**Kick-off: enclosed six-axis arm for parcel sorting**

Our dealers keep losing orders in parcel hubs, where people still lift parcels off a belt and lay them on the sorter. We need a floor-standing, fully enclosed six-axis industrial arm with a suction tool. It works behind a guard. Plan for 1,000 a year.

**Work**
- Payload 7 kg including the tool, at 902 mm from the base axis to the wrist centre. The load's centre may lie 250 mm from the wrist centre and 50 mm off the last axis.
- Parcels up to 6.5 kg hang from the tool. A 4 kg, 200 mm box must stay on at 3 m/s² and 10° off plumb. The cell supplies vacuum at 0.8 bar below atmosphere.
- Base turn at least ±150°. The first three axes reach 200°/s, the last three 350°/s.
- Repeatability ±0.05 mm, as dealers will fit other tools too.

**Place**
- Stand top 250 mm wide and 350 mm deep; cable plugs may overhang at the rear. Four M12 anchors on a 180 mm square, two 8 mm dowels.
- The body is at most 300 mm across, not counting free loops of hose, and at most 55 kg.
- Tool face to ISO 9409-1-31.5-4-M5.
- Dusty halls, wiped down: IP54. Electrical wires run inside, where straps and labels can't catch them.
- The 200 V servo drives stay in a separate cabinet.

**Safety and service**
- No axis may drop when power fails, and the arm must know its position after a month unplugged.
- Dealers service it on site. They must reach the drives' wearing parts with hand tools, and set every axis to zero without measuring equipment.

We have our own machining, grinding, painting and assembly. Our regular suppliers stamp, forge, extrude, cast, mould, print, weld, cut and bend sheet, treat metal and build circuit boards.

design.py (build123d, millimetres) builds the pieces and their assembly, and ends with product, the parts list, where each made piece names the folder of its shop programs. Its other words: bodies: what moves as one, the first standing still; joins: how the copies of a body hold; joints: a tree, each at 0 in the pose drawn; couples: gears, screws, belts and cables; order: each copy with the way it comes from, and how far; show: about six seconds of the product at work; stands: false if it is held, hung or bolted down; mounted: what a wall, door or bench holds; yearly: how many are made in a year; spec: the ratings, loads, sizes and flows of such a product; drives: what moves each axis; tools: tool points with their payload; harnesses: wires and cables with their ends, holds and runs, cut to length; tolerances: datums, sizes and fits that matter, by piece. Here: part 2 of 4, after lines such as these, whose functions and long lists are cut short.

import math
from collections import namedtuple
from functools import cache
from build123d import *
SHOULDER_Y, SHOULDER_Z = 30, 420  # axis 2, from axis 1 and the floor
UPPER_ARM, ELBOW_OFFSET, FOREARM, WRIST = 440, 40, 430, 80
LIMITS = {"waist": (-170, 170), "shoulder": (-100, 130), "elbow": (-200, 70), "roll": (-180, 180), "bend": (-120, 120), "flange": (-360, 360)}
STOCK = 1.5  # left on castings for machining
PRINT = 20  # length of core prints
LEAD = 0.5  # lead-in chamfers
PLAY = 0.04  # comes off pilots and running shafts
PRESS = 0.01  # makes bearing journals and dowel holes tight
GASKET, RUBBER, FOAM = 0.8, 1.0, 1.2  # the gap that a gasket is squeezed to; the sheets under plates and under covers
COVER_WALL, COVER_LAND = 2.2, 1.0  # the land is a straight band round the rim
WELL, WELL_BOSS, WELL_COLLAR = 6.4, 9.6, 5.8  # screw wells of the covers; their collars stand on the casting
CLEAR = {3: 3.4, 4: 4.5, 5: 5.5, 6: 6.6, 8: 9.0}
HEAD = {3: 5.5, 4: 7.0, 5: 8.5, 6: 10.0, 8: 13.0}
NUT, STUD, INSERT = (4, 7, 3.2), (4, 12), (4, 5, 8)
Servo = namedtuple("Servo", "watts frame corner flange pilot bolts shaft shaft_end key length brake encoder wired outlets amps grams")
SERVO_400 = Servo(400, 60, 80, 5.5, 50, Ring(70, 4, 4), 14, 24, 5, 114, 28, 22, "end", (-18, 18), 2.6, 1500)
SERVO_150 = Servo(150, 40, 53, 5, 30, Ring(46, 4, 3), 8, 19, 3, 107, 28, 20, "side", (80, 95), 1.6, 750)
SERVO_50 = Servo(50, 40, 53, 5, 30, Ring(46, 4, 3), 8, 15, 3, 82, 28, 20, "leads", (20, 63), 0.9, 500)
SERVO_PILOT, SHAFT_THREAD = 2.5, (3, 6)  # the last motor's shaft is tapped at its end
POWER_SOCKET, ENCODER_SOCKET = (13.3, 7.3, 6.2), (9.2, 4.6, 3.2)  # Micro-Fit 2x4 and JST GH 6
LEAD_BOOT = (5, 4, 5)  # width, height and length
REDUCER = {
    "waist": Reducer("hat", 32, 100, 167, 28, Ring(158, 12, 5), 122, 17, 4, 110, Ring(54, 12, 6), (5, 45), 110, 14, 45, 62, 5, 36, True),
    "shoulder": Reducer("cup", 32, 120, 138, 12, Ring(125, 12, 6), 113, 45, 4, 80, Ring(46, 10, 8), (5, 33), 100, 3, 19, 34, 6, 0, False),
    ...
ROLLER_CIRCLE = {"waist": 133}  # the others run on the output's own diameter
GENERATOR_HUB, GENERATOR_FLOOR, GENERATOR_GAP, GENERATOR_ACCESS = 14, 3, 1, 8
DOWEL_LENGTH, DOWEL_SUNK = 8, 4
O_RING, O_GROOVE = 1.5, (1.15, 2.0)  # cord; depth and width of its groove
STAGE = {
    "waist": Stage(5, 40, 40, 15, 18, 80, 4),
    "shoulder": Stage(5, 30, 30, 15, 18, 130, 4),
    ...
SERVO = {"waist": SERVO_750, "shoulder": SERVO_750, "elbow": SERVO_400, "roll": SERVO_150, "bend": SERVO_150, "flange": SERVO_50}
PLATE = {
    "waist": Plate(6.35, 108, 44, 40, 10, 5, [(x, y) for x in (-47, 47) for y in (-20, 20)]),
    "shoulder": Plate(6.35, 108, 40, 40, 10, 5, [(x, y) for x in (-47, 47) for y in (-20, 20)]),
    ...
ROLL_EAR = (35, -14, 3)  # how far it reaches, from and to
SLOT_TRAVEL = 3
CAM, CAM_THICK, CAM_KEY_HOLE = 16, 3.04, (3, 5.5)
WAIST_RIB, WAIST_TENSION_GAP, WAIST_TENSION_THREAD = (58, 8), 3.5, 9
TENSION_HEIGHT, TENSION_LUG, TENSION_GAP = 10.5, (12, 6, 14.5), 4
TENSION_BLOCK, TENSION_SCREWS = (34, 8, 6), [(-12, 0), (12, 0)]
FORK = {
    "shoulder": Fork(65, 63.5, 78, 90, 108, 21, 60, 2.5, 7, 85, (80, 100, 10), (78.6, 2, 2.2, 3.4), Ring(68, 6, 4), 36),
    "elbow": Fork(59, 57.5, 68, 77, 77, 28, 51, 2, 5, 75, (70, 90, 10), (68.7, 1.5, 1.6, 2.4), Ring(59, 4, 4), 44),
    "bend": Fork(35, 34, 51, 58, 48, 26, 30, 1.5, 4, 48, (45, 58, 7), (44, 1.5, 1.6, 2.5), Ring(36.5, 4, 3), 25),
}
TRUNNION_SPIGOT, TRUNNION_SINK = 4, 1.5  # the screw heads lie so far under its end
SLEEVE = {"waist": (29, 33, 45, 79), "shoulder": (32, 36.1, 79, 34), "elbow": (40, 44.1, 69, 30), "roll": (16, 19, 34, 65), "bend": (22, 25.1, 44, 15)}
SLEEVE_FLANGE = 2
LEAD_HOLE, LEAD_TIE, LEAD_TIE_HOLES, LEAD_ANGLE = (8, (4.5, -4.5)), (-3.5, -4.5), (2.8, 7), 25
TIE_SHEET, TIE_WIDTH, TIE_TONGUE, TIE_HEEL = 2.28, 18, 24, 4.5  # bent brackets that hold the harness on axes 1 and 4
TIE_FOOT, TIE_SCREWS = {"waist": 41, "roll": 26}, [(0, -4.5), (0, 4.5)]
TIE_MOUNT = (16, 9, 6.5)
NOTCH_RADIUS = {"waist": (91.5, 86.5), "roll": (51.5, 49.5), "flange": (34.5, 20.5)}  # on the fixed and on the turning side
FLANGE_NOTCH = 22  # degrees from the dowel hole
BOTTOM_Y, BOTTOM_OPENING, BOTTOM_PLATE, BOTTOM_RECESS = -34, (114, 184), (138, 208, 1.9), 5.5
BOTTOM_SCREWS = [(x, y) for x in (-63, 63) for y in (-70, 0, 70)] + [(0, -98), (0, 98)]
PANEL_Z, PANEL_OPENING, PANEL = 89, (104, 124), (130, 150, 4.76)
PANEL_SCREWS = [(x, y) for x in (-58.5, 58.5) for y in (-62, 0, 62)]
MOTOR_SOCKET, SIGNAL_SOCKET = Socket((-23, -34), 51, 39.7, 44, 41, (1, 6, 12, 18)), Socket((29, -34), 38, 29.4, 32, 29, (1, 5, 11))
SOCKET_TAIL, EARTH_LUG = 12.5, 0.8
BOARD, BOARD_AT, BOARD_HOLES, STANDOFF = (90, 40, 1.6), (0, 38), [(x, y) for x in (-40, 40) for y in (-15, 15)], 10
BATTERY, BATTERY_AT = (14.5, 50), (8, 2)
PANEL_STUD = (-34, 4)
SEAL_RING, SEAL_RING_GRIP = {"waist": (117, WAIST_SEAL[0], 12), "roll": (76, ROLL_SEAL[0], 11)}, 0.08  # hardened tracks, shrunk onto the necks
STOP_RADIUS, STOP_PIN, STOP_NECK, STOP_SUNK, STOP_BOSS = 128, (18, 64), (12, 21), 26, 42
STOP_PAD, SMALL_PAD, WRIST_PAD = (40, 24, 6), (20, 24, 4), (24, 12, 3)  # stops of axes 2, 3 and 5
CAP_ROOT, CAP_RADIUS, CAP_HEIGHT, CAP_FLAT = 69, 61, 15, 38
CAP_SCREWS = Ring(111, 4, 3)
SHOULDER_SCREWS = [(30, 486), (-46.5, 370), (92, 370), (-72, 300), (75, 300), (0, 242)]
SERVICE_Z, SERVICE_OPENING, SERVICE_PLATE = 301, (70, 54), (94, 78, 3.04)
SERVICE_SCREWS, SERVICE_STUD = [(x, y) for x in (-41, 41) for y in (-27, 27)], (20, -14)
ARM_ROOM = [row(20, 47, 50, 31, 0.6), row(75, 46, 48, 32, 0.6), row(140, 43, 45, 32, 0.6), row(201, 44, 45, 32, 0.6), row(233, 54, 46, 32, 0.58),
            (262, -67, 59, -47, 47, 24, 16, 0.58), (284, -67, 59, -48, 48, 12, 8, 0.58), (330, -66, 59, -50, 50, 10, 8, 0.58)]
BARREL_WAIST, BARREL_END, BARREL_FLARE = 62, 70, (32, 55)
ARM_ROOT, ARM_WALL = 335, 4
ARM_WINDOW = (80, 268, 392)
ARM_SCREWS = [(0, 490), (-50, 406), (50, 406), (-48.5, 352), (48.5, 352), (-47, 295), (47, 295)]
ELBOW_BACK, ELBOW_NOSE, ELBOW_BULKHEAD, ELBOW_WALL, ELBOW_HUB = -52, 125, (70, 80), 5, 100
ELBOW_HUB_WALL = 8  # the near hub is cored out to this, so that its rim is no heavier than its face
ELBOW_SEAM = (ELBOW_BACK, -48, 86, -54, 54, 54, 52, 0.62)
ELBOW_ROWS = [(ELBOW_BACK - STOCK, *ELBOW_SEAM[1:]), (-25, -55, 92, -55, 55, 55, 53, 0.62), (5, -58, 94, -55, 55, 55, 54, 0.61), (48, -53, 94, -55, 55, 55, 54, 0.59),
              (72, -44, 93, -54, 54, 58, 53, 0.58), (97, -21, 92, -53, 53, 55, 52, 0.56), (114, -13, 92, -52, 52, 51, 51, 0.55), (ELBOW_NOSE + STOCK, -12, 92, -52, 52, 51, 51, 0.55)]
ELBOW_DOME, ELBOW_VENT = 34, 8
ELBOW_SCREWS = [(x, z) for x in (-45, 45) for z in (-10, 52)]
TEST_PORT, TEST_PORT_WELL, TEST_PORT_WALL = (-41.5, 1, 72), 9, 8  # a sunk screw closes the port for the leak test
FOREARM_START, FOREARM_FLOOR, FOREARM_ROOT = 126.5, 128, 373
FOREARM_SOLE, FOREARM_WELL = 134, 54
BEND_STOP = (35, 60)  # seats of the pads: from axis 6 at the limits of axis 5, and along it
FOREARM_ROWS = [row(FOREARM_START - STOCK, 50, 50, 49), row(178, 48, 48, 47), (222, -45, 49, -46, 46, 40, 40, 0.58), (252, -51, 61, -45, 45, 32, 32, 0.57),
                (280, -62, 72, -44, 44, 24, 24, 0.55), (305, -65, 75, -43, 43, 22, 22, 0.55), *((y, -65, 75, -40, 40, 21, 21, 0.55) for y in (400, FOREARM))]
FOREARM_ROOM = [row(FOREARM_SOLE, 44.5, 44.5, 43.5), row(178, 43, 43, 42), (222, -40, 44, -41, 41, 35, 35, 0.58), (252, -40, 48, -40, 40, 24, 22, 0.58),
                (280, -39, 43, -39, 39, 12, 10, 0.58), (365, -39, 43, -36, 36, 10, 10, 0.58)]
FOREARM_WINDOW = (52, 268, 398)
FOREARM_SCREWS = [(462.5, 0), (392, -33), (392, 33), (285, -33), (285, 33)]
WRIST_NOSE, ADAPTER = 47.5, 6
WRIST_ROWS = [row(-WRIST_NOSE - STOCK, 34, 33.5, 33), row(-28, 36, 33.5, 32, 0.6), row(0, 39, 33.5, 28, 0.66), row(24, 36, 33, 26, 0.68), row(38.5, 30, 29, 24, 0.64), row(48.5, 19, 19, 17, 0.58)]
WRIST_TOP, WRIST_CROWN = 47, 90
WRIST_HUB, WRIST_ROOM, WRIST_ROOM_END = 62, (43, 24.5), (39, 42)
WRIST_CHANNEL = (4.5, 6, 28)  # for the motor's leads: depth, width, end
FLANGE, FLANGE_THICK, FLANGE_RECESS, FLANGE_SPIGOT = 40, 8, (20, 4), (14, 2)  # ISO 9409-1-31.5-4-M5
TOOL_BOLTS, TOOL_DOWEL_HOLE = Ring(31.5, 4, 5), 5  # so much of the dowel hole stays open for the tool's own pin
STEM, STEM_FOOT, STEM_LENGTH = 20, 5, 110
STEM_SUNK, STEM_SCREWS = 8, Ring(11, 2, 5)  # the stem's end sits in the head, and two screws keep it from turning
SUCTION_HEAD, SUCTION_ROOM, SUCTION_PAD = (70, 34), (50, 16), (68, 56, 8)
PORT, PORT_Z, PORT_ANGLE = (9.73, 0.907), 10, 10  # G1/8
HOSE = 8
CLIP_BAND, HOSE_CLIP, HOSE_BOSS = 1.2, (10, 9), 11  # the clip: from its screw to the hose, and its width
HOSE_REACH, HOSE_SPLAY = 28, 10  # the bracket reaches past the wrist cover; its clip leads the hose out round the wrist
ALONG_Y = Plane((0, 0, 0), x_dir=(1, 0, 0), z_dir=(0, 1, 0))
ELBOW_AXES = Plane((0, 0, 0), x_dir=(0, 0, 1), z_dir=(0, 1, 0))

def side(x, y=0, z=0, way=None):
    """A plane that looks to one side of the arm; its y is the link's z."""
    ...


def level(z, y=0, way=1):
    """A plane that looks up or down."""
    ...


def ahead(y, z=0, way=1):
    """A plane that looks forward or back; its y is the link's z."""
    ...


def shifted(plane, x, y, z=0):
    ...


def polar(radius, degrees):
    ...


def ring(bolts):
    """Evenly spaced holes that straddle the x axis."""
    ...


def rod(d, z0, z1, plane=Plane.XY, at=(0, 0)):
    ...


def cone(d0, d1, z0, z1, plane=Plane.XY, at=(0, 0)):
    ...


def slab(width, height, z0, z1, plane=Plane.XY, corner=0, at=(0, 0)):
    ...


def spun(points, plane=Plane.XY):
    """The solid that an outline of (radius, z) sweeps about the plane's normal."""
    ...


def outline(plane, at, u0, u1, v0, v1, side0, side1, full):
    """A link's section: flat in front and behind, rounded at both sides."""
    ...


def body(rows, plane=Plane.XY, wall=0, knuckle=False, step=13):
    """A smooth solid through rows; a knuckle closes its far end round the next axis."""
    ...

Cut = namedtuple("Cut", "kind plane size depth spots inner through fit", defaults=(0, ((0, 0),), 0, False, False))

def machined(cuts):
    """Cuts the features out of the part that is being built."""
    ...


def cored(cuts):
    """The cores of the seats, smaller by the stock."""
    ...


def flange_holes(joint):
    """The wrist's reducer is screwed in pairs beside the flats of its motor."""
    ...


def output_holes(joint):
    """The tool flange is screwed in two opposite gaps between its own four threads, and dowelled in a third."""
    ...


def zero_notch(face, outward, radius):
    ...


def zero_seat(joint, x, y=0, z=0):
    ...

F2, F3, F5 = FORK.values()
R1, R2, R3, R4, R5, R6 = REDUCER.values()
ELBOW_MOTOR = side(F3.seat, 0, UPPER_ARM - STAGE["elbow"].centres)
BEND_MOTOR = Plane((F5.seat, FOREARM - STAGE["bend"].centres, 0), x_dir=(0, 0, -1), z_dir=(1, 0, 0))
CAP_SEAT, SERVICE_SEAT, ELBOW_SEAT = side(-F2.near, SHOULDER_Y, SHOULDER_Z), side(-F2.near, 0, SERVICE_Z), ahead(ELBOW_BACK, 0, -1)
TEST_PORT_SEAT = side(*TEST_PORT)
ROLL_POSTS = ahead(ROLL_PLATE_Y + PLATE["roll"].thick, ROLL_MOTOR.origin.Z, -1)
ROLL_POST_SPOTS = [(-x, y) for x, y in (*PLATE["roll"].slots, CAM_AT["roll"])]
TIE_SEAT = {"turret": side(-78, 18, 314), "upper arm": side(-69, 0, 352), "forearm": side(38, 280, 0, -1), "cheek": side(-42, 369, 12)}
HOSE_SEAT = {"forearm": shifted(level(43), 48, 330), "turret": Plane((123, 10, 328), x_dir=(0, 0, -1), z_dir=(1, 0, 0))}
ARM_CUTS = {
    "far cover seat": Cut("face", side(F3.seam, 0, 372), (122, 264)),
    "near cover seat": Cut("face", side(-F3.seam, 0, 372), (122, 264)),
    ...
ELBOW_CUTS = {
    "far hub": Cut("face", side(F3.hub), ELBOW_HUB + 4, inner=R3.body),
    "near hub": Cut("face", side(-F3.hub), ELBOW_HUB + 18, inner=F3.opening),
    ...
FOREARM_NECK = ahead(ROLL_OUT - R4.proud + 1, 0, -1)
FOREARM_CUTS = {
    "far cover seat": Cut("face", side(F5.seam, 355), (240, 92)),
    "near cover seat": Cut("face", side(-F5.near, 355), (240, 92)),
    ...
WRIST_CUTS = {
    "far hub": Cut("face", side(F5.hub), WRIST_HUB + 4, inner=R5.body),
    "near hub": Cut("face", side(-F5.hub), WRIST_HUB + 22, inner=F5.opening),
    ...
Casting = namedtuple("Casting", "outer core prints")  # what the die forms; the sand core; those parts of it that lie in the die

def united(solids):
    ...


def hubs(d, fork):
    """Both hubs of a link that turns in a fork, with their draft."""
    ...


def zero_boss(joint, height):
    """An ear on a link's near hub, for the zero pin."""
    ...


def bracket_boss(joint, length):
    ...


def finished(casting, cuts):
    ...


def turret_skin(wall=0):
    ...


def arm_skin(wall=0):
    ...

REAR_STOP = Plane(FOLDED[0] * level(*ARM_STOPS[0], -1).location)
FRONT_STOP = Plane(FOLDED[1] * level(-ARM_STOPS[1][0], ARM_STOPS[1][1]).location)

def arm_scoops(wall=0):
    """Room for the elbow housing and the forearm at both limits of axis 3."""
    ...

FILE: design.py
def upper_arm_casting():
    end, (flare_in, flare_out) = F2.hub + STOCK, BARREL_FLARE
    (width, low, high), (rear, front) = ARM_WINDOW, arm_scoops()
    with BuildPart() as outer:
        add(arm_skin(), clean=False)
        with BuildSketch(ALONG_Y):  # barrel round axis 2
            with BuildLine():
                for way in (-1, 1):
                    Spline((way * flare_in, BARREL_WAIST), (way * flare_out, BARREL_END), tangents=[(way, 0), (way, 0)])
                Line((-flare_in, BARREL_WAIST), (flare_in, BARREL_WAIST))
                Polyline((flare_out, BARREL_END), (end, BARREL_END), (end, 0), (-end, 0), (-end, BARREL_END), (-flare_out, BARREL_END))
            make_face()
        revolve(axis=Axis.X, clean=False)
    prints = [*(slab(130, 272, STOCK, 30, ARM_CUTS[f"{which} cover seat"].plane) for which in ("far", "near")), *(rod(2 * BARREL_END + 8, STOCK, PRINT, side(x)) for x in (-F2.hub, F2.hub)),
              slab(2 * F3.gap, 180, -70, 70, ahead(0, ARM_ROOT + 90), 4), rear, front & slab(2 * F3.gap - 6, 400, 0, UPPER_ARM),
              *(slab(SMALL_PAD[0] + 2, SMALL_PAD[1] + 2, 0, 5, seat, 4) for seat in (REAR_STOP, FRONT_STOP))]
    with BuildPart() as core:
        add(body(ARM_ROOM), clean=False)
        add(rod(2 * BARREL_WAIST - 14, 11 - F2.hub, F2.wall + 5, Plane.YZ), clean=False)
        add(rod(2 * BARREL_WAIST + 4, F2.wall - 1, F2.hub, Plane.YZ), mode=Mode.SUBTRACT, clean=False)
        for scoop in arm_scoops(ARM_WALL):
            add(scoop, mode=Mode.SUBTRACT, clean=False)
        add([slab(SMALL_PAD[0] + 12, 44, -7, 0, seat, 4, (0, 9)) for seat in (REAR_STOP, FRONT_STOP)], mode=Mode.SUBTRACT, clean=False)
        add(slab(SERVO_400.frame + 2, SERVO_400.frame + 3, -24, 15, ELBOW_MOTOR, 4), clean=False)
        add(slab(width, 60, -22, 5, side(-F3.seam, 0, low + 30), 10), clean=False)
        add(slab(width - 4, high - low - 30, -7, 5, side(-F3.seam, 0, (high + low + 30) / 2), 10), clean=False)
        add(slab(width - 4, 40, -12, 5, side(F3.seam, 0, ARM_ROOT + 21), 10), clean=False)
        united([*cored(ARM_CUTS), *prints])
    return Casting(outer.part, core.part, prints)


def make_upper_arm():
    return finished(upper_arm_casting(), ARM_CUTS)


def elbow_housing_casting():
    with BuildPart() as outer:
        add(body(ELBOW_ROWS, ELBOW_AXES, step=11), clean=False)
        add(hubs(ELBOW_HUB, F3), clean=False)
        add(zero_boss("elbow", 9), clean=False)
    prints = [slab(120, 146, STOCK, PRINT + 2, ELBOW_CUTS["cover seat"].plane), rod(112, STOCK, PRINT, ELBOW_CUTS["nose"].plane),
              rod(R3.body + 2 - 2 * STOCK, 0, PRINT, side(F3.hub)), rod(F3.opening - 2 * STOCK, 0, PRINT, side(-F3.hub))]
    with BuildPart() as core:
        add(body([(ELBOW_BACK - PRINT, *ELBOW_SEAM[1:]), *ELBOW_ROWS], ELBOW_AXES, ELBOW_WALL), clean=False)
        add(slab(200, 200, 0, 100, ahead(ELBOW_BULKHEAD[0], 20)), mode=Mode.SUBTRACT, clean=False)
        add([rod(R3.body + 10, F3.wall - 1, F3.hub, Plane.YZ), rod(F3.collar + 1, -F3.hub, 9 - F3.hub, Plane.YZ)], mode=Mode.SUBTRACT, clean=False)
        add(rod(ELBOW_HUB - 2 * ELBOW_HUB_WALL, 9 - F3.hub, -20, Plane.YZ), clean=False)
        add([rod(9, -25, STOCK, ROLL_POSTS, at) for at in ROLL_POST_SPOTS], mode=Mode.SUBTRACT, clean=False)
        ribs = [slab(7, 30, -25, -1, ROLL_POSTS, at=(x, y - 15)) if y < x else slab(30, 7, -25, -1, ROLL_POSTS, at=(x - 15, y)) for x, y in ROLL_POST_SPOTS]
        add(ribs, mode=Mode.SUBTRACT, clean=False)  # from the posts to the wall
        add([bracket_boss("roll", 30), rod(12, -10, 0, zero_seat("elbow", F3.hub)), rod(TEST_PORT_WELL + 5, -TEST_PORT_WALL, 6, TEST_PORT_SEAT)], mode=Mode.SUBTRACT, clean=False)
        add([slab(16, 10, -11, PRINT + 1, ELBOW_SEAT, 4.5, (x + math.copysign(3, x), z)) for x, z in ELBOW_SCREWS], mode=Mode.SUBTRACT, clean=False)
        united([*cored(ELBOW_CUTS), *prints])
    return Casting(outer.part, core.part, prints)


def make_elbow_housing():
    return finished(elbow_housing_casting(), ELBOW_CUTS)


@cache
def forearm_skin(wall=0):
    return body(FOREARM_ROWS, ALONG_Y, wall, knuckle=True)


BEND_STOPS = [Plane(Pos(0, FOREARM, 0) * Rot(90 - limit, 0, 0) * ahead(-way * BEND_STOP[0], -BEND_STOP[1], way).location) for limit, way in zip(LIMITS["bend"], (-1, 1))]


def forearm_casting():
    (height, back, front), neck = FOREARM_WINDOW, rod(SEAL_RING["roll"][0] + 2 * STOCK, -12, STOCK, FOREARM_NECK)
    with BuildPart() as outer:
        add(forearm_skin(), clean=False)
        add(neck, clean=False)
        add(cone(TIE_WIDTH, TIE_WIDTH - 1, -4, STOCK, HOSE_SEAT["forearm"]), clean=False)
    prints = [*(slab(248, 100, STOCK, 26, FOREARM_CUTS[f"{which} cover seat"].plane) for which in ("far", "near")),
              rod(106, FOREARM_NECK.origin.Y - FOREARM_ROWS[0][0], PRINT, FOREARM_NECK) - neck, slab(2 * F5.gap, 110, -52, 52, level(0, FOREARM_ROOT + 55), 6),
              *(slab(2 * F5.gap - 14, 36, 0, 12, seat) for seat in BEND_STOPS)]
    with BuildPart() as core:
        add(body(FOREARM_ROOM, ALONG_Y, step=11), clean=False)
        add(cone(FOREARM_WELL, FOREARM_WELL + 8, FOREARM_FLOOR + 1, FOREARM_SOLE + 1, ALONG_Y), clean=False)
        add(slab(44, 46, -14, 1, TIE_SEAT["forearm"], 6, (-10, 0)), mode=Mode.SUBTRACT, clean=False)
        add([slab(2 * F5.gap - 6, 36, -5, 5, seat) for seat in BEND_STOPS], mode=Mode.SUBTRACT, clean=False)
        add(slab(SERVO_150.frame + 2, SERVO_150.frame + 3, -16, 10, BEND_MOTOR, 5), clean=False)
        add(slab(90, height, -18, 5, side(-F5.near, back + 45), 10), clean=False)
        add(slab(50, height - 4, -5, 5, side(-F5.near, front - 25), 8), clean=False)
        united([*cored(FOREARM_CUTS), *prints])
    return Casting(outer.part, core.part, prints)


def make_forearm():
    return finished(forearm_casting(), FOREARM_CUTS)


def wrist_body_casting():
    with BuildPart() as outer:
        add(body(WRIST_ROWS, Plane.XY.rotated((0, 0, 90))), clean=False)
        with Locations((0, 0, WRIST_TOP - WRIST_CROWN)):
            Sphere(WRIST_CROWN, rotation=(0, 90, 0), mode=Mode.INTERSECT)
        add(hubs(WRIST_HUB, F5), clean=False)
        add(zero_boss("bend", 14), clean=False)
    prints = [rod(76, STOCK, PRINT, WRIST_CUTS["nose"].plane), rod(F5.opening - 2 * STOCK, 0, PRINT, side(-F5.hub)), rod(R5.body + 2 - 2 * STOCK, 0, PRINT, side(F5.hub))]
    with BuildPart() as core:
        add(slab(WRIST_ROOM[0], WRIST_ROOM[0], -WRIST_NOSE, WRIST_ROOM[1], corner=6))
        add(rod(WRIST_ROOM_END[0], 0, WRIST_ROOM_END[1]))
        add(slab(4 * WRIST_CHANNEL[0], WRIST_CHANNEL[1], -WRIST_NOSE, WRIST_CHANNEL[2], corner=1.2, at=(WRIST_CHANNEL[0] - WRIST_ROOM[0] / 2, 0)))
        add([*cored(WRIST_CUTS), *prints])
    return Casting(outer.part, core.part, prints)


def make_wrist_body():
    return finished(wrist_body_casting(), WRIST_CUTS)


# ================================================================ moulded covers and their gaskets
Cover = namedtuple("Cover", "skin seat screws")  # skin(wall) gives the outer body, or the room behind that wall
WELL_FLOOR, WELL_DRAFT, GASKET_EYE = 2.2, 1.0, 11


def cap_skin(wall=0):
    radius, top = CAP_RADIUS - wall, CAP_HEIGHT - wall
    with BuildPart() as skin:
        with BuildSketch(Plane.XZ):
            with BuildLine():
                dome = Bezier((radius, 0), (radius - 1.5, 0.6 * top), (0.6 * radius + 0.4 * CAP_FLAT, top), (CAP_FLAT, top))
                Polyline(dome @ 1, (0, top), (0, 0), dome @ 0)
            make_face()
        revolve(axis=Axis.Z)
    return skin.part


@cache
def elbow_dome(wall=0):
    """The housing's last section, drawn in to a small flat crown."""
    at, u0, u1, _, half, side0, side1, full = ELBOW_SEAM
    middle, tall, rows = (u0 + u1) / 2, (u1 - u0) / 2 - wall, []
    for degrees in range(0, 81, 8):
        s, f = math.sin(math.radians(degrees)), math.cos(math.radians(degrees)) ** 0.85
        f *= 1 - 0.06 * s
        centre = middle + 8 * (1 - f)
        rows.append((at - (ELBOW_DOME - wall) * s, centre - tall * f, centre + tall * f, (wall - half) * f, (half - wall) * f, (side0 - wall) * f, (side1 - wall) * f, full))
    return Solid.make_loft([outline(ELBOW_AXES, *r) for r in rows])


COVERS = {
    "shoulder cap": Cover(cap_skin, Plane.XY, ring(CAP_SCREWS)),
    "shoulder cover": Cover(turret_skin, side(F2.seam), SHOULDER_SCREWS),
    "arm cover": Cover(arm_skin, side(F3.seam), ARM_SCREWS),
    "elbow cover": Cover(elbow_dome, ELBOW_SEAT, ELBOW_SCREWS),
    "wrist cover": Cover(forearm_skin, side(F5.seam), FOREARM_SCREWS),
}
VENT_SEAT = shifted(ELBOW_SEAT, 0, ELBOW_OFFSET + 4, ELBOW_DOME - 3.5)


def drafted(d, z0, z1, plane, at=(0, 0)):
    return cone(d, d + 2 * (z1 - z0) * math.tan(math.radians(WELL_DRAFT)), z0, z1, plane, at)


def beyond(name, height):
    """All that lies over a cover's seat, from a height on."""
    _, seat, screws = COVERS[name]
    return slab(290, 290, height, 60, seat, at=[(min(v) + max(v)) / 2 for v in zip(*screws)])


def cover_outside(name):
    """The cover as a full body, with its screw wells."""
    skin, seat, screws = COVERS[name]
    with BuildPart() as outside:
        add(skin(), clean=False)
        add(beyond(name, GASKET + COVER_LAND), mode=Mode.INTERSECT, clean=False)
        extrude(outside.faces().filter_by(seat).sort_by(SortBy.AREA)[-1], amount=COVER_LAND, dir=-seat.z_dir, clean=False)
        add([rod(WELL_COLLAR, 0, GASKET + COVER_LAND / 2, seat, at) for at in screws], clean=False)
        add([drafted(WELL, GASKET + WELL_FLOOR, 40, seat, at) for at in screws], mode=Mode.SUBTRACT, clean=False)
        add([rod(CLEAR[3], -1, 5, seat, at) for at in screws], mode=Mode.SUBTRACT, clean=False)
        if name == "elbow cover":
            add([drafted(ELBOW_VENT + 5, 0, 8, VENT_SEAT), rod(ELBOW_VENT, -COVER_WALL, 1, VENT_SEAT)], mode=Mode.SUBTRACT, clean=False)
        if name == "shoulder cover":
            add(cone(HOSE_BOSS + 1, HOSE_BOSS, -3, 0, HOSE_SEAT["turret"]), clean=False)
            add(rod(INSERT[1], -INSERT[2] - 1, 0, HOSE_SEAT["turret"]), mode=Mode.SUBTRACT, clean=False)
    return outside.part


def cover_room(name):
    """The room in a cover, between its screw bosses."""
    skin, seat, screws = COVERS[name]
    with BuildPart() as room:
        add(skin(COVER_WALL), clean=False)
        add(beyond(name, GASKET / 2), mode=Mode.INTERSECT, clean=False)
        add([drafted(WELL_BOSS, 0, 40, seat, at) for at in screws], mode=Mode.SUBTRACT, clean=False)
        if name == "elbow cover":
            add(drafted(ELBOW_VENT + 9, -COVER_WALL, 8, VENT_SEAT), mode=Mode.SUBTRACT, clean=False)
        if name == "shoulder cover":
            add(drafted(WELL_BOSS, -INSERT[2] - 2.5, 0, HOSE_SEAT["turret"]), mode=Mode.SUBTRACT, clean=False)
    return room.part


def cover(name):
    with BuildPart() as shell:
        add(cover_outside(name), clean=False)
        add(cover_room(name), mode=Mode.SUBTRACT, clean=False)
    return shell.part


def cover_gasket(name):
    """A band of closed-cell foam under a cover's rim, with an eye round each collar; drawn at its free thickness."""
    skin, seat, screws = COVERS[name]
    plane = seat.offset(GASKET + COVER_LAND)
    rim, inside = (plane.to_local_coords(max(skin(wall).solid().intersect(Face.make_rect(1200, 1200, plane)), key=lambda face: face.area)) for wall in (0, 4))
    with BuildPart() as gasket:
        with BuildSketch():
            with BuildSketch(mode=Mode.PRIVATE) as opening:
                add(inside)
                with Locations(*screws):
                    Circle(GASKET_EYE / 2, mode=Mode.SUBTRACT)
            add(rim)
            add(opening.sketch, mode=Mode.SUBTRACT)
            nicks = [v for v in opening.vertices() if min(math.dist((v.X, v.Y), at) for at in screws) < GASKET_EYE / 2 + 0.01 and inside.outer_wire().distance_to(v) < 0.01]
            with Locations(*nicks):  # reliefs against tearing
                Circle(0.8, mode=Mode.SUBTRACT)
            with Locations(*screws):
                Circle(WELL_COLLAR / 2, mode=Mode.SUBTRACT)
        extrude(amount=FOAM)
    return gasket.part


def make_shoulder_cap():
    return cover("shoulder cap")


def make_shoulder_cover():
    return cover("shoulder cover")


def make_arm_cover():
    return cover("arm cover")


def make_elbow_cover():
    return cover("elbow cover")


def make_wrist_cover():
    return cover("wrist cover")


def make_shoulder_cap_gasket():
    return cover_gasket("shoulder cap")


def make_shoulder_cover_gasket():
    return cover_gasket("shoulder cover")


def make_arm_cover_gasket():
    return cover_gasket("arm cover")


def make_elbow_cover_gasket():
    return cover_gasket("elbow cover")


def make_wrist_cover_gasket():
    return cover_gasket("wrist cover")


# ================================================================ sheet pieces
def lid(size, corner, screws, opening=None):
    with BuildPart() as plate:
        with BuildSketch():
            RectangleRounded(*size[:2], corner)
            if opening:
                RectangleRounded(*opening, corner - 4, mode=Mode.SUBTRACT)
            with Locations(*screws):
                Circle(CLEAR[4] / 2, mode=Mode.SUBTRACT)
        extrude(amount=RUBBER if opening else size[2])
    return plate.part


def make_bottom_plate():
    return lid(BOTTOM_PLATE, 25, BOTTOM_SCREWS)


def make_bottom_gasket():
    return lid(BOTTOM_PLATE, 25, BOTTOM_SCREWS, BOTTOM_OPENING)


def make_service_plate():
    with BuildPart() as plate:
        add(lid(SERVICE_PLATE, 12, SERVICE_SCREWS))
        with Locations(SERVICE_STUD):
            Hole(STUD[0] / 2)
    return plate.part


def make_service_gasket():
    return lid(SERVICE_PLATE, 12, SERVICE_SCREWS, SERVICE_OPENING)


def make_connector_gasket():
    return lid(PANEL, 10, PANEL_SCREWS, PANEL_OPENING)


def socket_screws(socket):
    return [(socket.at[0] + x * socket.holes / 2, socket.at[1] + y * socket.holes / 2) for x in (-1, 1) for y in (-1, 1)]


STANDOFFS = [(BOARD_AT[0] + x, BOARD_AT[1] + y) for x, y in BOARD_HOLES]

BATTERY_SCREW = (BATTERY_AT[0], BATTERY_AT[1] + 13)
PANEL_THREADS = {3: [*socket_screws(MOTOR_SOCKET), *socket_screws(SIGNAL_SOCKET), *STANDOFFS, BATTERY_SCREW]}


def make_connector_plate():
    with BuildPart() as plate:
        add(lid(PANEL, 10, PANEL_SCREWS))
        for socket in (MOTOR_SOCKET, SIGNAL_SOCKET):
            with Locations(socket.at):
                Hole(socket.tail / 2 + 0.25)
        for screw, spots in PANEL_THREADS.items():
            with Locations(*spots):
                Hole(screw / 2)
        with Locations(PANEL_STUD):
            Hole(STUD[0] / 2)
    return plate.part


def motor_plate(joint):
    p, servo = PLATE[joint], SERVO[joint]
    with BuildPart() as plate:
        with BuildSketch():
            with Locations((0, (p.ahead - p.back) / 2)):
                RectangleRounded(p.width, p.ahead + p.back, p.corner)
            if joint == "roll":  # an ear for the third screw and the cam
                reach, low, high = ROLL_EAR
                with Locations((reach / 2, (low + high) / 2)):
                    RectangleRounded(reach, high - low, 2)
            Circle(servo.pilot / 2 + 0.15, mode=Mode.SUBTRACT)
            with Locations(*p.slots):
                SlotCenterToCenter(SLOT_TRAVEL, CLEAR[p.screw] + 0.3, rotation=90, mode=Mode.SUBTRACT)
            with Locations(*ring(servo.bolts)):
                Circle(servo.bolts.screw / 2, mode=Mode.SUBTRACT)
        extrude(amount=p.thick)
    return plate.part


WAIST_PLATE_EDGE = ahead(-PLATE["waist"].back, PLATE["waist"].thick / 2, -1)


def make_waist_motor_plate():
    """Its rear edge is tapped for the tension bolt."""
    with BuildPart() as plate:
        add(motor_plate("waist"))
        with Locations(WAIST_PLATE_EDGE):
            Hole(3 / 2, WAIST_TENSION_THREAD)
    return plate.part


def make_shoulder_motor_plate():
    return motor_plate("shoulder")


def make_elbow_motor_plate():
    return motor_plate("elbow")


def make_roll_motor_plate():
    return motor_plate("roll")


def make_bend_motor_plate():
    """A sliding bracket, with a lug for the tension bolt."""
    width, thick, height = TENSION_LUG
    back = PLATE["bend"].back
    with BuildPart() as bracket:
        add(motor_plate("bend"))
        with BuildSketch(), Locations((0, thick / 2 - back)):
            Rectangle(width, thick)
        extrude(amount=height)
        with Locations(ahead(-back, TENSION_HEIGHT, -1)):
            Hole(3 / 2, thick)
    return bracket.part


def make_tension_block():
    length, width, foot = TENSION_BLOCK
    with BuildPart() as block:
        with BuildSketch():
            Rectangle(length, width)
        extrude(amount=foot)
        with BuildSketch():
            Rectangle(TENSION_LUG[0], width)
        extrude(amount=TENSION_LUG[2])
        with Locations(*TENSION_SCREWS), Locations((0, 0, foot)):
            Hole(CLEAR[3] / 2)
        with Locations(ahead(0, TENSION_HEIGHT)):
            Hole(CLEAR[3] / 2)
    return block.part


def make_tension_cam():
    with BuildPart() as cam:
        with BuildSketch():
            with Locations((SLOT_TRAVEL / 2, 0)):
                Circle(CAM / 2)
            Circle(CLEAR[3] / 2, mode=Mode.SUBTRACT)
            with Locations((CAM_KEY_HOLE[1], 0)):
                Circle(CAM_KEY_HOLE[0] / 2, mode=Mode.SUBTRACT)
        extrude(amount=CAM_THICK)
    return cam.part


TIE_WAIST = (8, 6, 17)  # width left between the notches for the tie, their length and height


def tie_bracket(joint):
    t, x = TIE_SHEET, TIE_FOOT[joint]
    with BuildPart() as bracket:
        with BuildSketch(Plane.XZ) as section:
            Polygon((-TIE_HEEL, 0), (x, 0), (x, TIE_TONGUE), (x - t, TIE_TONGUE), (x - t, t), (-TIE_HEEL, t), align=None)
            fillet(section.vertices().sort_by_distance((x, 0))[0], 2 * t)
            fillet(section.vertices().sort_by_distance((x - t, t))[0], t)
        extrude(amount=TIE_WIDTH / 2, both=True)
        with Locations(*TIE_SCREWS):
            Hole(CLEAR[3] / 2)
        with Locations(*[(x, way * TIE_WIDTH / 2, TIE_WAIST[2]) for way in (-1, 1)]):
            Box(4 * t, TIE_WIDTH - TIE_WAIST[0], TIE_WAIST[1], mode=Mode.SUBTRACT)
    return bracket.part


def make_waist_tie_bracket():
    return tie_bracket("waist")


def make_tie_bracket():
    return tie_bracket("roll")


def make_hose_bracket():
    with BuildPart() as bracket:
        with BuildSketch():
            with Locations((HOSE_REACH / 2, 0)):
                RectangleRounded(HOSE_REACH + 12, TIE_WIDTH, 3)
            with Locations(*TIE_SCREWS):
                Circle(CLEAR[3] / 2, mode=Mode.SUBTRACT)
            with Locations((HOSE_REACH, 0)):
                Circle(CLEAR[4] / 2, mode=Mode.SUBTRACT)
        extrude(amount=TIE_SHEET)
    return bracket.part


# ================================================================ turned pieces
def turned(*outline_points):
    """Revolves an outline of (radius, z) into the part that is being built."""
    with BuildSketch(Plane.XZ, mode=Mode.PRIVATE) as section:
        Polygon(*outline_points, align=None)
    revolve(section.sketch, axis=Axis.Z)


def trunnion_steps(joint):
    """From the hub: the bearing's shoulder, the circlip's groove, the end."""
    f = FORK[joint]
    shoulder = f.gap + f.lip + f.seal + 0.5 - f.hub
    return shoulder, shoulder + f.bearing[2], shoulder + f.bearing[2] + sum(f.circlip[2:])


def trunnion_outlines(joint):
    f = FORK[joint]
    shoulder, _, end = trunnion_steps(joint)
    pilot, collar, seat, bore = (f.opening - PLAY) / 2, f.collar / 2, f.bearing[0] / 2 + 0.005, f.bore / 2
    outside = [(pilot - LEAD, -TRUNNION_SPIGOT), (pilot, LEAD - TRUNNION_SPIGOT), (pilot, 0), (collar - LEAD, 0), (collar, 1), (collar, shoulder - 1), (collar - LEAD, shoulder),
               (seat, shoulder), (seat, end - LEAD), (seat - LEAD, end)]
    return outside, [(bore + 1, -TRUNNION_SPIGOT), (bore, 1 - TRUNNION_SPIGOT), (bore, end - 1.5), (bore + 1.5, end)]


def trunnion_cuts(joint):
    """The screw heads are sunk under the sleeve's flange; a puller draws the trunnion out with its bearing, against the seal's drag and soft sealant only."""
    bolts, end = FORK[joint].bolts, trunnion_steps(joint)[2]
    sunk = bolts.screw + TRUNNION_SINK
    return {
        "screw holes": Cut("drill", level(end), CLEAR[bolts.screw], end + TRUNNION_SPIGOT, ring(bolts), through=True),
        "counterbores": Cut("spot", level(end - sunk), HEAD[bolts.screw] + 0.5, sunk, ring(bolts)),
        "puller threads": Cut("tap", level(end), 4, 6, [(way * bolts.circle / 2, 0) for way in (-1, 1)]),
    }


def trunnion(joint):
    f = FORK[joint]
    outside, inside = trunnion_outlines(joint)
    with BuildPart() as ring_part:
        turned(*outside, *inside[::-1])
        with BuildSketch(Plane.XY.offset(trunnion_steps(joint)[1])):  # circlip groove
            Circle(f.collar / 2)
            Circle(f.circlip[0] / 2, mode=Mode.SUBTRACT)
        extrude(amount=f.circlip[2], mode=Mode.SUBTRACT)
        machined(trunnion_cuts(joint))
    return ring_part.part


def make_shoulder_trunnion():
    return trunnion("shoulder")


def make_elbow_trunnion():
    return trunnion("elbow")


def make_bend_trunnion():
    return trunnion("bend")


def sleeve_outlines(joint):
    bore, tube, flange, length = (v / 2 for v in SLEEVE[joint])
    return ([(flange, 0), (flange, SLEEVE_FLANGE), (tube, SLEEVE_FLANGE), (tube, 2 * length - LEAD), (tube - LEAD, 2 * length)],
            [(bore + 1.5, 0), (bore, 1.5), (bore, 2 * length - 1), (bore + 1, 2 * length)])


def sleeve(joint):
    """Keeps the wires off the fast hollow shaft of a reducer, or off a trunnion and its screws"""
    outside, inside = sleeve_outlines(joint)
    with BuildPart() as tube:
        turned(*outside, *inside[::-1])
    return tube.part


def make_waist_sleeve():
    return sleeve("waist")


def make_shoulder_sleeve():
    return sleeve("shoulder")


def make_elbow_sleeve():
    return sleeve("elbow")


def make_roll_sleeve():
    return sleeve("roll")


LEAD_CUTS = {
    "lead hole": Cut("drill", level(SLEEVE_FLANGE), LEAD_HOLE[0], SLEEVE_FLANGE, [LEAD_HOLE[1]], through=True),
    "tie holes": Cut("drill", level(SLEEVE_FLANGE), LEAD_TIE_HOLES[0], SLEEVE_FLANGE, [(LEAD_TIE[0], LEAD_TIE[1] + way * LEAD_TIE_HOLES[1] / 2) for way in (-1, 1)], through=True),
}


def make_bend_sleeve():
    bore = SLEEVE["bend"][0]
    outside, inside = sleeve_outlines("bend")
    with BuildPart() as cup:
        turned((0, 0), *outside, *inside[:1:-1], (bore / 2, SLEEVE_FLANGE), (0, SLEEVE_FLANGE))
        machined(LEAD_CUTS)
    return cup.part


def seal_ring_outlines(joint, stock=0):
    """From the link's shoulder; a cone at the free end leads the lip on."""
    bore, track, width = SEAL_RING[joint]
    inner, outer = bore / 2 - stock, track / 2 + stock
    return ([(outer, 0), (outer, width - 3 * (LEAD + stock)), (track / 2 - LEAD, width)], [(bore / 2 + LEAD, 0), (inner, LEAD + stock), (inner, width)])


def seal_ring(joint):
    outside, inside = seal_ring_outlines(joint)
    with BuildPart() as track:
        turned(*outside, *inside[::-1])
    return track.part


def make_waist_seal_ring():
    return seal_ring("waist")


def make_roll_seal_ring():
    return seal_ring("roll")


ADAPTER_RADIUS = (R6.flange - PLAY) / 2
ADAPTER_OUTSIDE = [(ADAPTER_RADIUS - LEAD, 0), (ADAPTER_RADIUS, LEAD), (ADAPTER_RADIUS, ADAPTER)]
ADAPTER_INSIDE = [(SERVO_50.pilot / 2 + LEAD, 0), (SERVO_50.pilot / 2, LEAD), (SERVO_50.pilot / 2, 3.5), (R6.pilot / 2, 3.5), (R6.pilot / 2, ADAPTER - LEAD), (R6.pilot / 2 + LEAD, ADAPTER)]


def make_motor_adapter():
    with BuildPart() as adapter:
        turned(*ADAPTER_OUTSIDE, *ADAPTER_INSIDE[::-1])
        with BuildSketch(Plane.XY.offset((ADAPTER - O_GROOVE[1]) / 2)):
            Circle(R6.flange)
            Circle(R6.flange / 2 - O_GROOVE[0], mode=Mode.SUBTRACT)
        extrude(amount=O_GROOVE[1], mode=Mode.SUBTRACT)
        with Locations(*flange_holes("flange")):
            Hole(3.2 / 2)
        with Locations(*ring(SERVO_50.bolts)):
            Hole(SERVO_50.bolts.screw / 2)
    return adapter.part


FLANGE_PILOT = (FLANGE_SPIGOT[0] - PLAY) / 2
FLANGE_OUTSIDE = [(FLANGE_PILOT - LEAD, -FLANGE_SPIGOT[1]), (FLANGE_PILOT, LEAD - FLANGE_SPIGOT[1]), (FLANGE_PILOT, 0), (FLANGE / 2 - LEAD, 0), (FLANGE / 2, LEAD),
                  (FLANGE / 2, FLANGE_THICK - LEAD), (FLANGE / 2 - LEAD, FLANGE_THICK)]
FLANGE_REGISTERS = [[FLANGE_PILOT, 0, -FLANGE_SPIGOT[1] / 2], [R6.dowel[1], 0, FLANGE_THICK / 2]]  # on the pilot; in the dowel hole
FLANGE_CUTS = {
    "recess": Cut("seat", level(FLANGE_THICK), *FLANGE_RECESS, fit=True),
    "output screws": Cut("drill", level(FLANGE_THICK), CLEAR[4], FLANGE_THICK, [(x, -y) for x, y in output_holes("flange")], through=True),
    "counterbores": Cut("spot", level(FLANGE_THICK - 4.5), 7.5, 4.5, [(x, -y) for x, y in output_holes("flange")]),
    "tool threads": Cut("tap", level(FLANGE_THICK), TOOL_BOLTS.screw, FLANGE_THICK, ring(TOOL_BOLTS), through=True),
    "dowel hole": Cut("ream", level(FLANGE_THICK), R6.dowel[0], FLANGE_THICK, [(R6.dowel[1], 0)], through=True),
    "zero notch": zero_notch(level(FLANGE_THICK), (*polar(1, FLANGE_NOTCH), 0), NOTCH_RADIUS["flange"][1]),
}


def make_tool_flange():
    with BuildPart() as flange:
        turned((0, -FLANGE_SPIGOT[1]), *FLANGE_OUTSIDE, (0, FLANGE_THICK))
        machined(FLANGE_CUTS)
    return flange.part


STEM_PILOT, STEM_SHANK, STEM_END = (FLANGE_RECESS[0] - PLAY) / 2, (STEM - PLAY) / 2, STEM_LENGTH + STEM_SUNK
STEM_OUTSIDE = [(STEM_PILOT - LEAD, -3), (STEM_PILOT, LEAD - 3), (STEM_PILOT, 0), (FLANGE / 2 + 1, 0), (FLANGE / 2 + 1, STEM_FOOT), (STEM_SHANK, STEM_FOOT),
                (STEM_SHANK, STEM_END - LEAD), (STEM_SHANK - LEAD, STEM_END)]
STEM_CUTS = {
    "screw holes": Cut("drill", level(0, 0, -1), 5.3, STEM_FOOT, ring(TOOL_BOLTS), through=True),
    "dowel hole": Cut("ream", level(0, 0, -1), R6.dowel[0] - 2 * PRESS, STEM_FOOT, [(-R6.dowel[1], 0)], through=True),
    "head threads": Cut("tap", level(STEM_END), STEM_SCREWS.screw, 12, ring(STEM_SCREWS)),
}


def make_tool_stem():
    with BuildPart() as stem:
        turned((0, -3), *STEM_OUTSIDE, (0, STEM_END))
        machined(STEM_CUTS)
    return stem.part


HEAD_RADIUS, HEAD_HEIGHT = SUCTION_HEAD[0] / 2, SUCTION_HEAD[1]
HEAD_OUTSIDE = [(HEAD_RADIUS - 3, 0), (HEAD_RADIUS, 3), (HEAD_RADIUS, HEAD_HEIGHT - 1), (HEAD_RADIUS - 1, HEAD_HEIGHT)]
PORT_SEAT = Plane((*polar(HEAD_RADIUS - 1.5, -PORT_ANGLE), HEAD_HEIGHT - PORT_Z), x_dir=(0, 0, -1), z_dir=(*polar(1, -PORT_ANGLE), 0))
HEAD_FLOOR = HEAD_HEIGHT - SUCTION_ROOM[1]
HEAD_CUTS = {
    "stem seat": Cut("seat", level(0, 0, -1), STEM, STEM_SUNK, fit=True),
    "screw holes": Cut("drill", level(HEAD_FLOOR), 5.3, HEAD_FLOOR - STEM_SUNK, ring(STEM_SCREWS), through=True),
}


def make_suction_head():
    with BuildPart() as head:
        turned((0, 0), *HEAD_OUTSIDE, (0, HEAD_HEIGHT))
        with Locations((0, 0, HEAD_HEIGHT)):
            Hole(SUCTION_ROOM[0] / 2, SUCTION_ROOM[1])
        machined(HEAD_CUTS)
        add([rod(16, 0, 3, PORT_SEAT), rod(PORT[0], -12, 0, PORT_SEAT)], mode=Mode.SUBTRACT)
    return head.part


def make_suction_pad():
    with BuildPart() as pad:
        with BuildSketch():
            Circle(SUCTION_PAD[0] / 2)
            Circle(SUCTION_PAD[1] / 2, mode=Mode.SUBTRACT)
        extrude(amount=SUCTION_PAD[2])
    return pad.part


def rubber_pad(length, width, thick):
    with BuildPart() as pad:
        with BuildSketch():
            RectangleRounded(length, width, width / 4)
        extrude(amount=thick)
    return pad.part


def make_stop_pad():
    return rubber_pad(*STOP_PAD)


def make_small_stop_pad():
    return rubber_pad(*SMALL_PAD)


def make_wrist_stop_pad():
    return rubber_pad(*WRIST_PAD)


STOP_SHANK, STOP_TOP = STOP_PIN[0] / 2 + 2 * PRESS, STOP_PIN[1] + STOP_NECK[1]
STOP_OUTSIDE = [(STOP_SHANK - LEAD, 0), (STOP_SHANK, 1.5), (STOP_SHANK, STOP_PIN[1]), (STOP_NECK[0] / 2, STOP_PIN[1]), (STOP_NECK[0] / 2, STOP_TOP - 1), (STOP_NECK[0] / 2 - 1, STOP_TOP)]


def make_stop_pin():
    with BuildPart() as pin:
        turned((0, 0), *STOP_OUTSIDE, (0, STOP_TOP))
    return pin.part


def make_encoder_board():
    with BuildPart() as board:
        with BuildSketch():
            Rectangle(*BOARD[:2])
            with Locations(*BOARD_HOLES):
                Circle(3.2 / 2, mode=Mode.SUBTRACT)
        extrude(amount=BOARD[2])
    return board.part


# ================================================================ bought units
# Windings, balls, rollers and the teeth of splines and belts are left out
def shaft_key(shaft, width, z0, z1, play=0):
    """A parallel key, standing out of its shaft toward +x."""
    return slab(width, width + play, z0, z1, at=(shaft / 2 - 0.1 * width + 2 * play, 0))


def servo_outlets(servo):
    """Where power and encoder wires leave: planes that look along them, with x along the pins."""
    if servo.wired == "end":
        return [Plane((x, 0, -servo.length), x_dir=(0, 1, 0), z_dir=(0, 0, -1)) for x in servo.outlets]
    if servo.wired == "leads":
        return [level(-z, (servo.frame + LEAD_BOOT[1]) / 2, way) for z, way in zip(servo.outlets, (-1, 1))]
    return [ahead(servo.frame / 2, -z) for z in servo.outlets]


def servo_outlet(servo, which):
    """Gives the part that is being built its power (0) or encoder (1) socket, or the boot of that lead."""
    face = servo_outlets(servo)[which]
    if servo.wired == "leads":
        add(slab(LEAD_BOOT[0], LEAD_BOOT[1] + 4, -LEAD_BOOT[2], 0, face, 1, (0, -2)))
    else:
        width, height, deep = (POWER_SOCKET, ENCODER_SOCKET)[which]
        add(slab(width, height, -deep, 1, face), mode=Mode.SUBTRACT)


def servo_barrel(servo, z0, z1):
    """The motor's square, with its corners cut back behind the screws."""
    across = servo.bolts.circle - HEAD[servo.bolts.screw] - 1
    return slab(servo.frame, servo.frame, z0, z1) & slab(across, across, z0, z1, Plane.XY.rotated((0, 0, 45)))


def make_servo_stator(servo):
    back, bore, shaft = servo.brake + servo.encoder - servo.length, 0.27 * servo.frame, (servo.shaft + PLAY) / 2
    with BuildPart() as stator:
        with BuildSketch():
            Rectangle(servo.frame, servo.frame)
            Circle(servo.corner / 2, mode=Mode.INTERSECT)
            with Locations(*ring(servo.bolts)):
                Circle(CLEAR[servo.bolts.screw] / 2, mode=Mode.SUBTRACT)
        extrude(amount=-servo.flange)
        add([servo_barrel(servo, back, -servo.flange), rod(servo.pilot, 0, SERVO_PILOT)])
        add(spun([(0, back), (shaft, back), (shaft, back + 5), (bore, back + 5), (bore, -7), (shaft, -7), (shaft, SERVO_PILOT), (0, SERVO_PILOT)]), mode=Mode.SUBTRACT)
        if servo.wired == "leads":
            servo_outlet(servo, 0)
    return stator.part


def make_servo_brake(servo):
    back = servo.encoder - servo.length
    with BuildPart() as brake:
        add(servo_barrel(servo, back, back + servo.brake))
        Hole((servo.shaft + PLAY) / 2)
        add(rod(0.62 * servo.frame, back + 6, back + 10), mode=Mode.SUBTRACT)
        if servo.wired == "side":
            servo_outlet(servo, 0)
    return brake.part


def make_servo_encoder(servo):
    front, radius = servo.encoder - servo.length, servo.frame / 2 - 2
    with BuildPart() as encoder:
        turned((0, -servo.length), (radius - 2, -servo.length), (radius, 2 - servo.length), (radius, front), (0.3 * servo.frame, front), (0.3 * servo.frame, front - 10), (0, front - 10))
        if servo.wired == "side":
            add(slab(16, 6, 4 - servo.length, front, at=(0, servo.frame / 2 - 3)))
        if servo.wired == "end":
            servo_outlet(servo, 0)
        servo_outlet(servo, 1)
    return encoder.part


def make_servo_rotor(servo):
    """Shaft, magnets, brake disc and code disc."""
    brake = servo.encoder - servo.length
    with BuildPart() as rotor:
        turned((0, brake - 7), (servo.shaft / 2, brake - 7), (servo.shaft / 2, servo.shaft_end - LEAD), (servo.shaft / 2 - LEAD, servo.shaft_end), (0, servo.shaft_end))
        add([rod(0.54 * servo.frame - 1, brake + servo.brake + 5.1, -7.1), rod(0.62 * servo.frame - 1, brake + 6.2, brake + 9.8), rod(0.5 * servo.frame, brake - 7, brake - 6)])
        add(shaft_key(servo.shaft, servo.key, 8, servo.shaft_end - 1))
        if servo is SERVO["flange"]:
            with Locations((0, 0, servo.shaft_end)):
                Hole(SHAFT_THREAD[0] / 2, SHAFT_THREAD[1])
    return rotor.part


def reducer_inside(r):
    """Where the case ends, the width and height of the output seal, where the crossed rollers run, where the flexspline begins and ends."""
    seal, end = min(5, (r.body - r.out) // 2 - 1), r.proud - r.length
    floor = 1.5 * r.out_bolts.screw + 4 - r.length
    if r.kind == "hat":
        return end, seal, r.thick - 9, floor, r.thick + 2
    return end, seal, end + seal + 3, max(end + seal + 6, floor), r.thick + r.cap - (4 if r.kind == "flat" else 2)


def gear_radius(r):
    """A size is the pitch diameter in tenths of an inch."""
    return 1.27 * r.size


def dowel_sunk(joint):
    return DOWEL_LENGTH - FLANGE_THICK + TOOL_DOWEL_HOLE if joint == "flange" else DOWEL_SUNK


def o_ring_seat(r):
    """Diameter and height of the pilot that carries a reducer's O-ring."""
    return (r.pilot, r.thick + 3.5) if r.front else (r.body, -3.5)


def screw_sunk(r):
    """How deep the heads lie in a reducer's flange."""
    return 0 if r.kind == "hat" else r.bolts.screw


def make_reducer_case(joint):
    """Outer ring of the crossed-roller bearing and input cover, with the spline that stands still: the circular one, or a hat's flexspline."""
    r = REDUCER[joint]
    end, seal, race, floor, cup = reducer_inside(r)
    bore, track, top = r.out / 2 + PLAY, ROLLER_CIRCLE.get(joint, r.out) / 2 + PLAY, r.thick + r.cap
    shaft, roof = ((r.shaft + PLAY) / 2, cup + 0.1) if r.shaft_end else ((GENERATOR_HUB + GENERATOR_GAP) / 2, cup + GENERATOR_GAP / 2)
    step = [(track, race - 8.5), (bore, race - 8.5)] * (joint in ROLLER_CIRCLE)
    barrel, pilot, gear = (r.body - PLAY) / 2, (r.pilot - PLAY) / 2, gear_radius(r)
    if r.kind == "hat":
        spline = [(gear - 0.5, roof), (gear - 0.5, floor + 0.5), (gear, floor + 0.5), (gear, race + 7), (track, race + 7)]
    else:
        spline = [(gear + 0.06, roof), (gear + 0.06, race + 2.3), (track, race + 2.3)]
    with BuildPart() as case:
        turned((r.out / 2 + seal, end), (barrel - LEAD, end), (barrel, end + LEAD), (barrel, 0), (r.flange / 2, 0), (r.flange / 2, r.thick), (pilot, r.thick), (pilot, top - LEAD),
               (pilot - LEAD, top), (shaft, top), (shaft, roof), *spline, (track, race + 2), (track + 2, race), (track, race - 2), *step, (bore, end + seal), (r.out / 2 + seal, end + seal))
        with Locations(*flange_holes(joint)), Locations(level(0, 0, -1) if r.front else level(r.thick)):
            if screw_sunk(r):
                CounterBoreHole(CLEAR[r.bolts.screw] / 2, HEAD[r.bolts.screw] / 2 + 0.25, screw_sunk(r), r.thick)
            else:
                Hole(CLEAR[r.bolts.screw] / 2, r.thick)
        if joint != "flange":
            d, z = o_ring_seat(r)
            with BuildSketch(Plane.XY.offset(z)):
                Circle(d / 2 + 0.1)
                Circle(d / 2 - O_GROOVE[0], mode=Mode.SUBTRACT)
            extrude(amount=O_GROOVE[1] / 2, both=True, mode=Mode.SUBTRACT)
        if joint in COVER_THREAD:
            with Locations(COVER_THREAD[joint]):
                Hole(3 / 2)
    return case.part


# the end screw of each far cover goes into the reducer's flange
COVER_THREAD = {"shoulder": (0, SHOULDER_SCREWS[0][1] - SHOULDER_Z), "elbow": (0, ARM_SCREWS[0][1] - UPPER_ARM), "bend": (FOREARM_SCREWS[0][0] - FOREARM, 0)}


def make_reducer_output(joint):
    """Inner ring of the crossed-roller bearing, with the spline that turns: the flexspline's cup, or a hat's circular spline."""
    r = REDUCER[joint]
    _, _, race, floor, cup = reducer_inside(r)
    radius, track, bore, gear = (r.out - PLAY) / 2, (ROLLER_CIRCLE.get(joint, r.out) - PLAY) / 2, r.bore / 2, gear_radius(r)
    step = [(radius, race - 8), (track, race - 8)] * (joint in ROLLER_CIRCLE)
    if r.kind == "hat":
        spline = [(track, race + 6), (gear + 0.06, race + 6), (gear + 0.06, floor)]
    else:
        spline = [(radius, race + 2.5), (gear, race + 2.5), (gear, cup), (gear - 0.5, cup), (gear - 0.5, floor)]
    with BuildPart() as output:
        turned((bore, -r.length), (radius - LEAD, -r.length), (radius, LEAD - r.length), *step, (track, race - 2), (track + 2, race), (track, race + 2), *spline, (bore, floor))
        with Locations((0, 0, -r.length)):
            with Locations(*output_holes(joint)):
                Hole(r.out_bolts.screw / 2, 1.5 * r.out_bolts.screw + 3)
            with Locations((r.dowel[1], 0)):
                Hole(r.dowel[0] / 2 - PRESS, dowel_sunk(joint))
            if r.bore:
                Hole(SLEEVE[joint][2] / 2 + 0.05, SLEEVE_FLANGE)
            if joint == "flange":
                Hole(FLANGE_SPIGOT[0] / 2, FLANGE_SPIGOT[1] + 0.5)
                Hole(GENERATOR_ACCESS / 2)
    return output.part


def make_wave_generator(joint):
    r = REDUCER[joint]
    *_, floor, cup = reducer_inside(r)
    cam, low = gear_radius(r) - 0.55, floor + 0.5 if r.kind == "hat" else cup - 0.4 * r.size
    high = low + 0.4 * r.size
    with BuildPart() as generator:
        if r.shaft_end:
            turned((r.bore / 2, floor + 0.1), (r.shaft / 2, floor + 0.1), (r.shaft / 2, r.shaft_end - LEAD), (r.shaft / 2 - LEAD, r.shaft_end), (r.bore / 2, r.shaft_end))
            turned((r.shaft / 2, low), (cam, low), (cam, high), (r.shaft / 2, high))
            if r.kind == "hat":  # a collar locates the shaft
                turned((r.shaft / 2, cup - 2), (r.shaft / 2 + 2, cup - 2), (r.shaft / 2 + 2, cup), (r.shaft / 2, cup))
            add(shaft_key(r.shaft, r.key, r.shaft_end - STAGE[joint].width + 1, r.shaft_end - 1))
        else:
            top, shaft_end = r.thick + r.cap, r.thick + ADAPTER - SERVO[joint].shaft_end
            add([rod(2 * cam, low - GENERATOR_GAP / 2, high - GENERATOR_GAP / 2), rod(GENERATOR_HUB, shaft_end - GENERATOR_FLOOR, top)])
            add([rod(r.shaft + 0.02, shaft_end, top), shaft_key(r.shaft, r.key, shaft_end, top, 0.02)], mode=Mode.SUBTRACT)
            Hole(CLEAR[SHAFT_THREAD[0]] / 2)
    return generator.part


def pulley_teeth(stage, unit):
    return stage.pinion if isinstance(unit, Servo) else stage.wheel


def pulley_radius(stage, teeth):
    """Over the teeth, as for HTD pulleys."""
    return stage.pitch * teeth / (2 * math.pi) - {5: 0.57, 3: 0.38}[stage.pitch]


def belt_length(stage):
    step = pulley_radius(stage, stage.wheel) - pulley_radius(stage, stage.pinion)
    return round(stage.pitch * (stage.pinion + stage.wheel) / 2 + 2 * stage.centres + step**2 / stage.centres)


def make_pulley(stage, unit):
    """A motor's pulley has flanges; a reducer's has none, so that the belt slides on."""
    teeth = pulley_teeth(stage, unit)
    radius, groove, shaft, key = pulley_radius(stage, teeth), 0.32 * stage.pitch, unit.shaft, unit.key
    with BuildPart() as pulley:
        with BuildSketch():
            Circle(radius)
            with PolarLocations(radius - 0.1 * stage.pitch, teeth):
                Circle(groove, mode=Mode.SUBTRACT)
        extrude(amount=stage.width)
        if isinstance(unit, Servo):
            add([rod(2 * radius + stage.pitch, z, z + 1) for z in (0, stage.width - 1)])
        Hole(shaft / 2 + 0.01)
        add([shaft_key(shaft, key, 0, stage.width, 0.02), rod(stage.screw, 0, radius, side(0, 0, stage.width / 2, -1))], mode=Mode.SUBTRACT)
    return pulley.part


def make_belt(stage):
    small, large = pulley_radius(stage, stage.pinion), pulley_radius(stage, stage.wheel)
    lean, far = math.degrees(math.asin((large - small) / stage.centres)), Vector(0, stage.centres)
    with BuildPart() as belt:
        with BuildSketch(Plane.XY.offset(stage.width / 2)):
            for back, mode in ((0.35 * stage.pitch, Mode.ADD), (0, Mode.SUBTRACT)):
                with BuildLine():
                    motor = ThreePointArc(*(polar(small + back, a) for a in (180 + lean, 270, -lean)))
                    reducer = ThreePointArc(*(far + polar(large + back, a) for a in (-lean, 90, 180 + lean)))
                    Line(motor @ 1, reducer @ 0)
                    Line(reducer @ 1, motor @ 0)
                make_face(mode=mode)
        extrude(amount=stage.belt / 2, both=True)
    return belt.part


def make_ring(bore, outside, width):
    with BuildPart() as part:
        turned((bore / 2, 0), (outside / 2, 0), (outside / 2, width), (bore / 2, width))
    return part.part


def make_bearing_ring(bore, outside, width, inner):
    split = (bore + 0.42 * (outside - bore)) / 2 + (0 if inner else PLAY)
    race = [(split, 0), (split, 0.3 * width), (split + 0.2 * width, width / 2), (split, 0.7 * width), (split, width)]
    with BuildPart() as part:
        turned(*race, *[((bore if inner else outside) / 2, z) for z in (width, 0)])
    return part.part


def make_oil_seal(shaft, outside, width):
    lip, rim = shaft / 2 - 0.15, outside / 2 + 0.15
    with BuildPart() as seal:
        turned((rim, 0), (rim, width), (lip + 0.6, width), (lip, 0.6 * width), (lip, 0.4 * width), (lip + 1.2, 0.4 * width), (lip + 1.4, 0.7 * width), (rim - 1.2, 0.7 * width), (rim - 1.2, 0))
    return seal.part


def make_reducer_seal(joint):
    r = REDUCER[joint]
    width = reducer_inside(r)[1]
    return make_oil_seal(r.out, r.out + 2 * width, width)


def make_fork_seal(joint):
    return make_oil_seal(FORK[joint].collar, FORK[joint].bearing[1], FORK[joint].seal)


def make_o_ring(d):
    with BuildPart() as o_ring:
        Torus(d / 2 - O_GROOVE[0] + O_RING / 2, O_RING / 2)
    return o_ring.part


def make_circlip(joint):
    groove, thick, *_ = FORK[joint].circlip
    with BuildPart() as clip:
        with BuildSketch():
            Circle(FORK[joint].bearing[0] / 2 + 1.6 * thick)
            Circle(groove / 2, mode=Mode.SUBTRACT)
            with Locations((0, groove / 2)):
                Rectangle(4, groove / 2, mode=Mode.SUBTRACT)
        extrude(amount=thick)
    return clip.part


def make_plug(d, depth):
    """A ribbed rubber plug; its lip lies on z = 0."""
    r = d / 2
    ribs = [spot for z in (-1, -3) for spot in ((r, z), (r + 0.6, z), (r + 0.6, z - 0.7), (r, z - 1.5))]
    with BuildPart() as plug:
        turned((0, 0.8), (r + 1, 0.8), (r + 1, 0), (r, 0), *ribs, (r - LEAD, -depth), (r - 1.8, -depth), (r - 1.8, -0.9), (0, -0.9))
    return plug.part


def make_vent():
    """A rubber grommet with a membrane; its barb lies behind the cover's wall."""
    r = ELBOW_VENT / 2 + 0.25
    with BuildPart() as vent:
        turned((0, 3), (r + 1, 3), (r + 2, 2), (r + 2, 0), (r, 0), (r, -COVER_WALL), (r + 0.4, -COVER_WALL), (r - LEAD, -6), (2, -6), (2, 1), (0, 1))
    return vent.part


def socket_pins(socket):
    return [polar(5 * n, k * 360 / count) for n, count in enumerate(socket.pins) for k in range(count)]


def make_socket(socket):
    with BuildPart() as shell:
        with BuildSketch():
            RectangleRounded(socket.flange, socket.flange, 4)
            with GridLocations(socket.holes, socket.holes, 2, 2):
                Circle(CLEAR[3] / 2, mode=Mode.SUBTRACT)
        extrude(amount=3)
        add([rod(socket.barrel, 3, 22), rod(socket.tail, -SOCKET_TAIL, 0)])
        add(rod(socket.barrel - 5, 8, 22), mode=Mode.SUBTRACT)
        add(slab(2, 3, 8, 20, at=(0, socket.barrel / 2 - 3)))
        add([rod(1.6, 8, 15, at=at) for at in socket_pins(socket)])
    return shell.part


def make_socket_gasket(socket):
    with BuildPart() as gasket:
        with BuildSketch():
            RectangleRounded(socket.flange, socket.flange, 4)
            Circle(socket.barrel / 2, mode=Mode.SUBTRACT)
            with GridLocations(socket.holes, socket.holes, 2, 2):
                Circle(CLEAR[3] / 2, mode=Mode.SUBTRACT)
        extrude(amount=RUBBER)
    return gasket.part


def make_battery():
    with BuildPart() as cell:
        Cylinder(BATTERY[0] / 2, BATTERY[1])
        chamfer(cell.edges().filter_by(GeomType.CIRCLE), LEAD)
    return cell.part


def p_clip(d, reach, width, screw):
    """The loop lies along x, "reach" from its screw."""
    r = d / 2
    with BuildPart() as clip:
        with BuildSketch(Plane.YZ):
            with Locations((-reach, r + CLIP_BAND)):
                Circle(r + CLIP_BAND)
            Polygon((-reach, 0), (4.5, 0), (4.5, 2 * CLIP_BAND), (-reach, 2 * CLIP_BAND), align=None)
            with Locations((-reach, r + CLIP_BAND)):
                Circle(r - 0.15, mode=Mode.SUBTRACT)
        extrude(amount=width / 2, both=True)
        Hole(CLEAR[screw] / 2)
    return clip.part


def make_battery_clip():
    return p_clip(BATTERY[0], BATTERY_SCREW[1] - BATTERY_AT[1], 12, 3)


def make_tie_mount():
    """A screw-on saddle with a tunnel for the tie."""
    length, width, height = TIE_MOUNT
    with BuildPart() as mount:
        with BuildSketch():
            RectangleRounded(width, length, 2)
        extrude(amount=height)
        with Locations((0, 0, height)):
            CounterBoreHole(CLEAR[3] / 2, 3, height - 1.2)
        with Locations((0, 0, height - 1.7)):
            Box(width, 4, 1.2, mode=Mode.SUBTRACT)
    return mount.part


def make_hose_mount():
    return p_clip(HOSE, *HOSE_CLIP, 4)


STANDOFF_STUD = 4
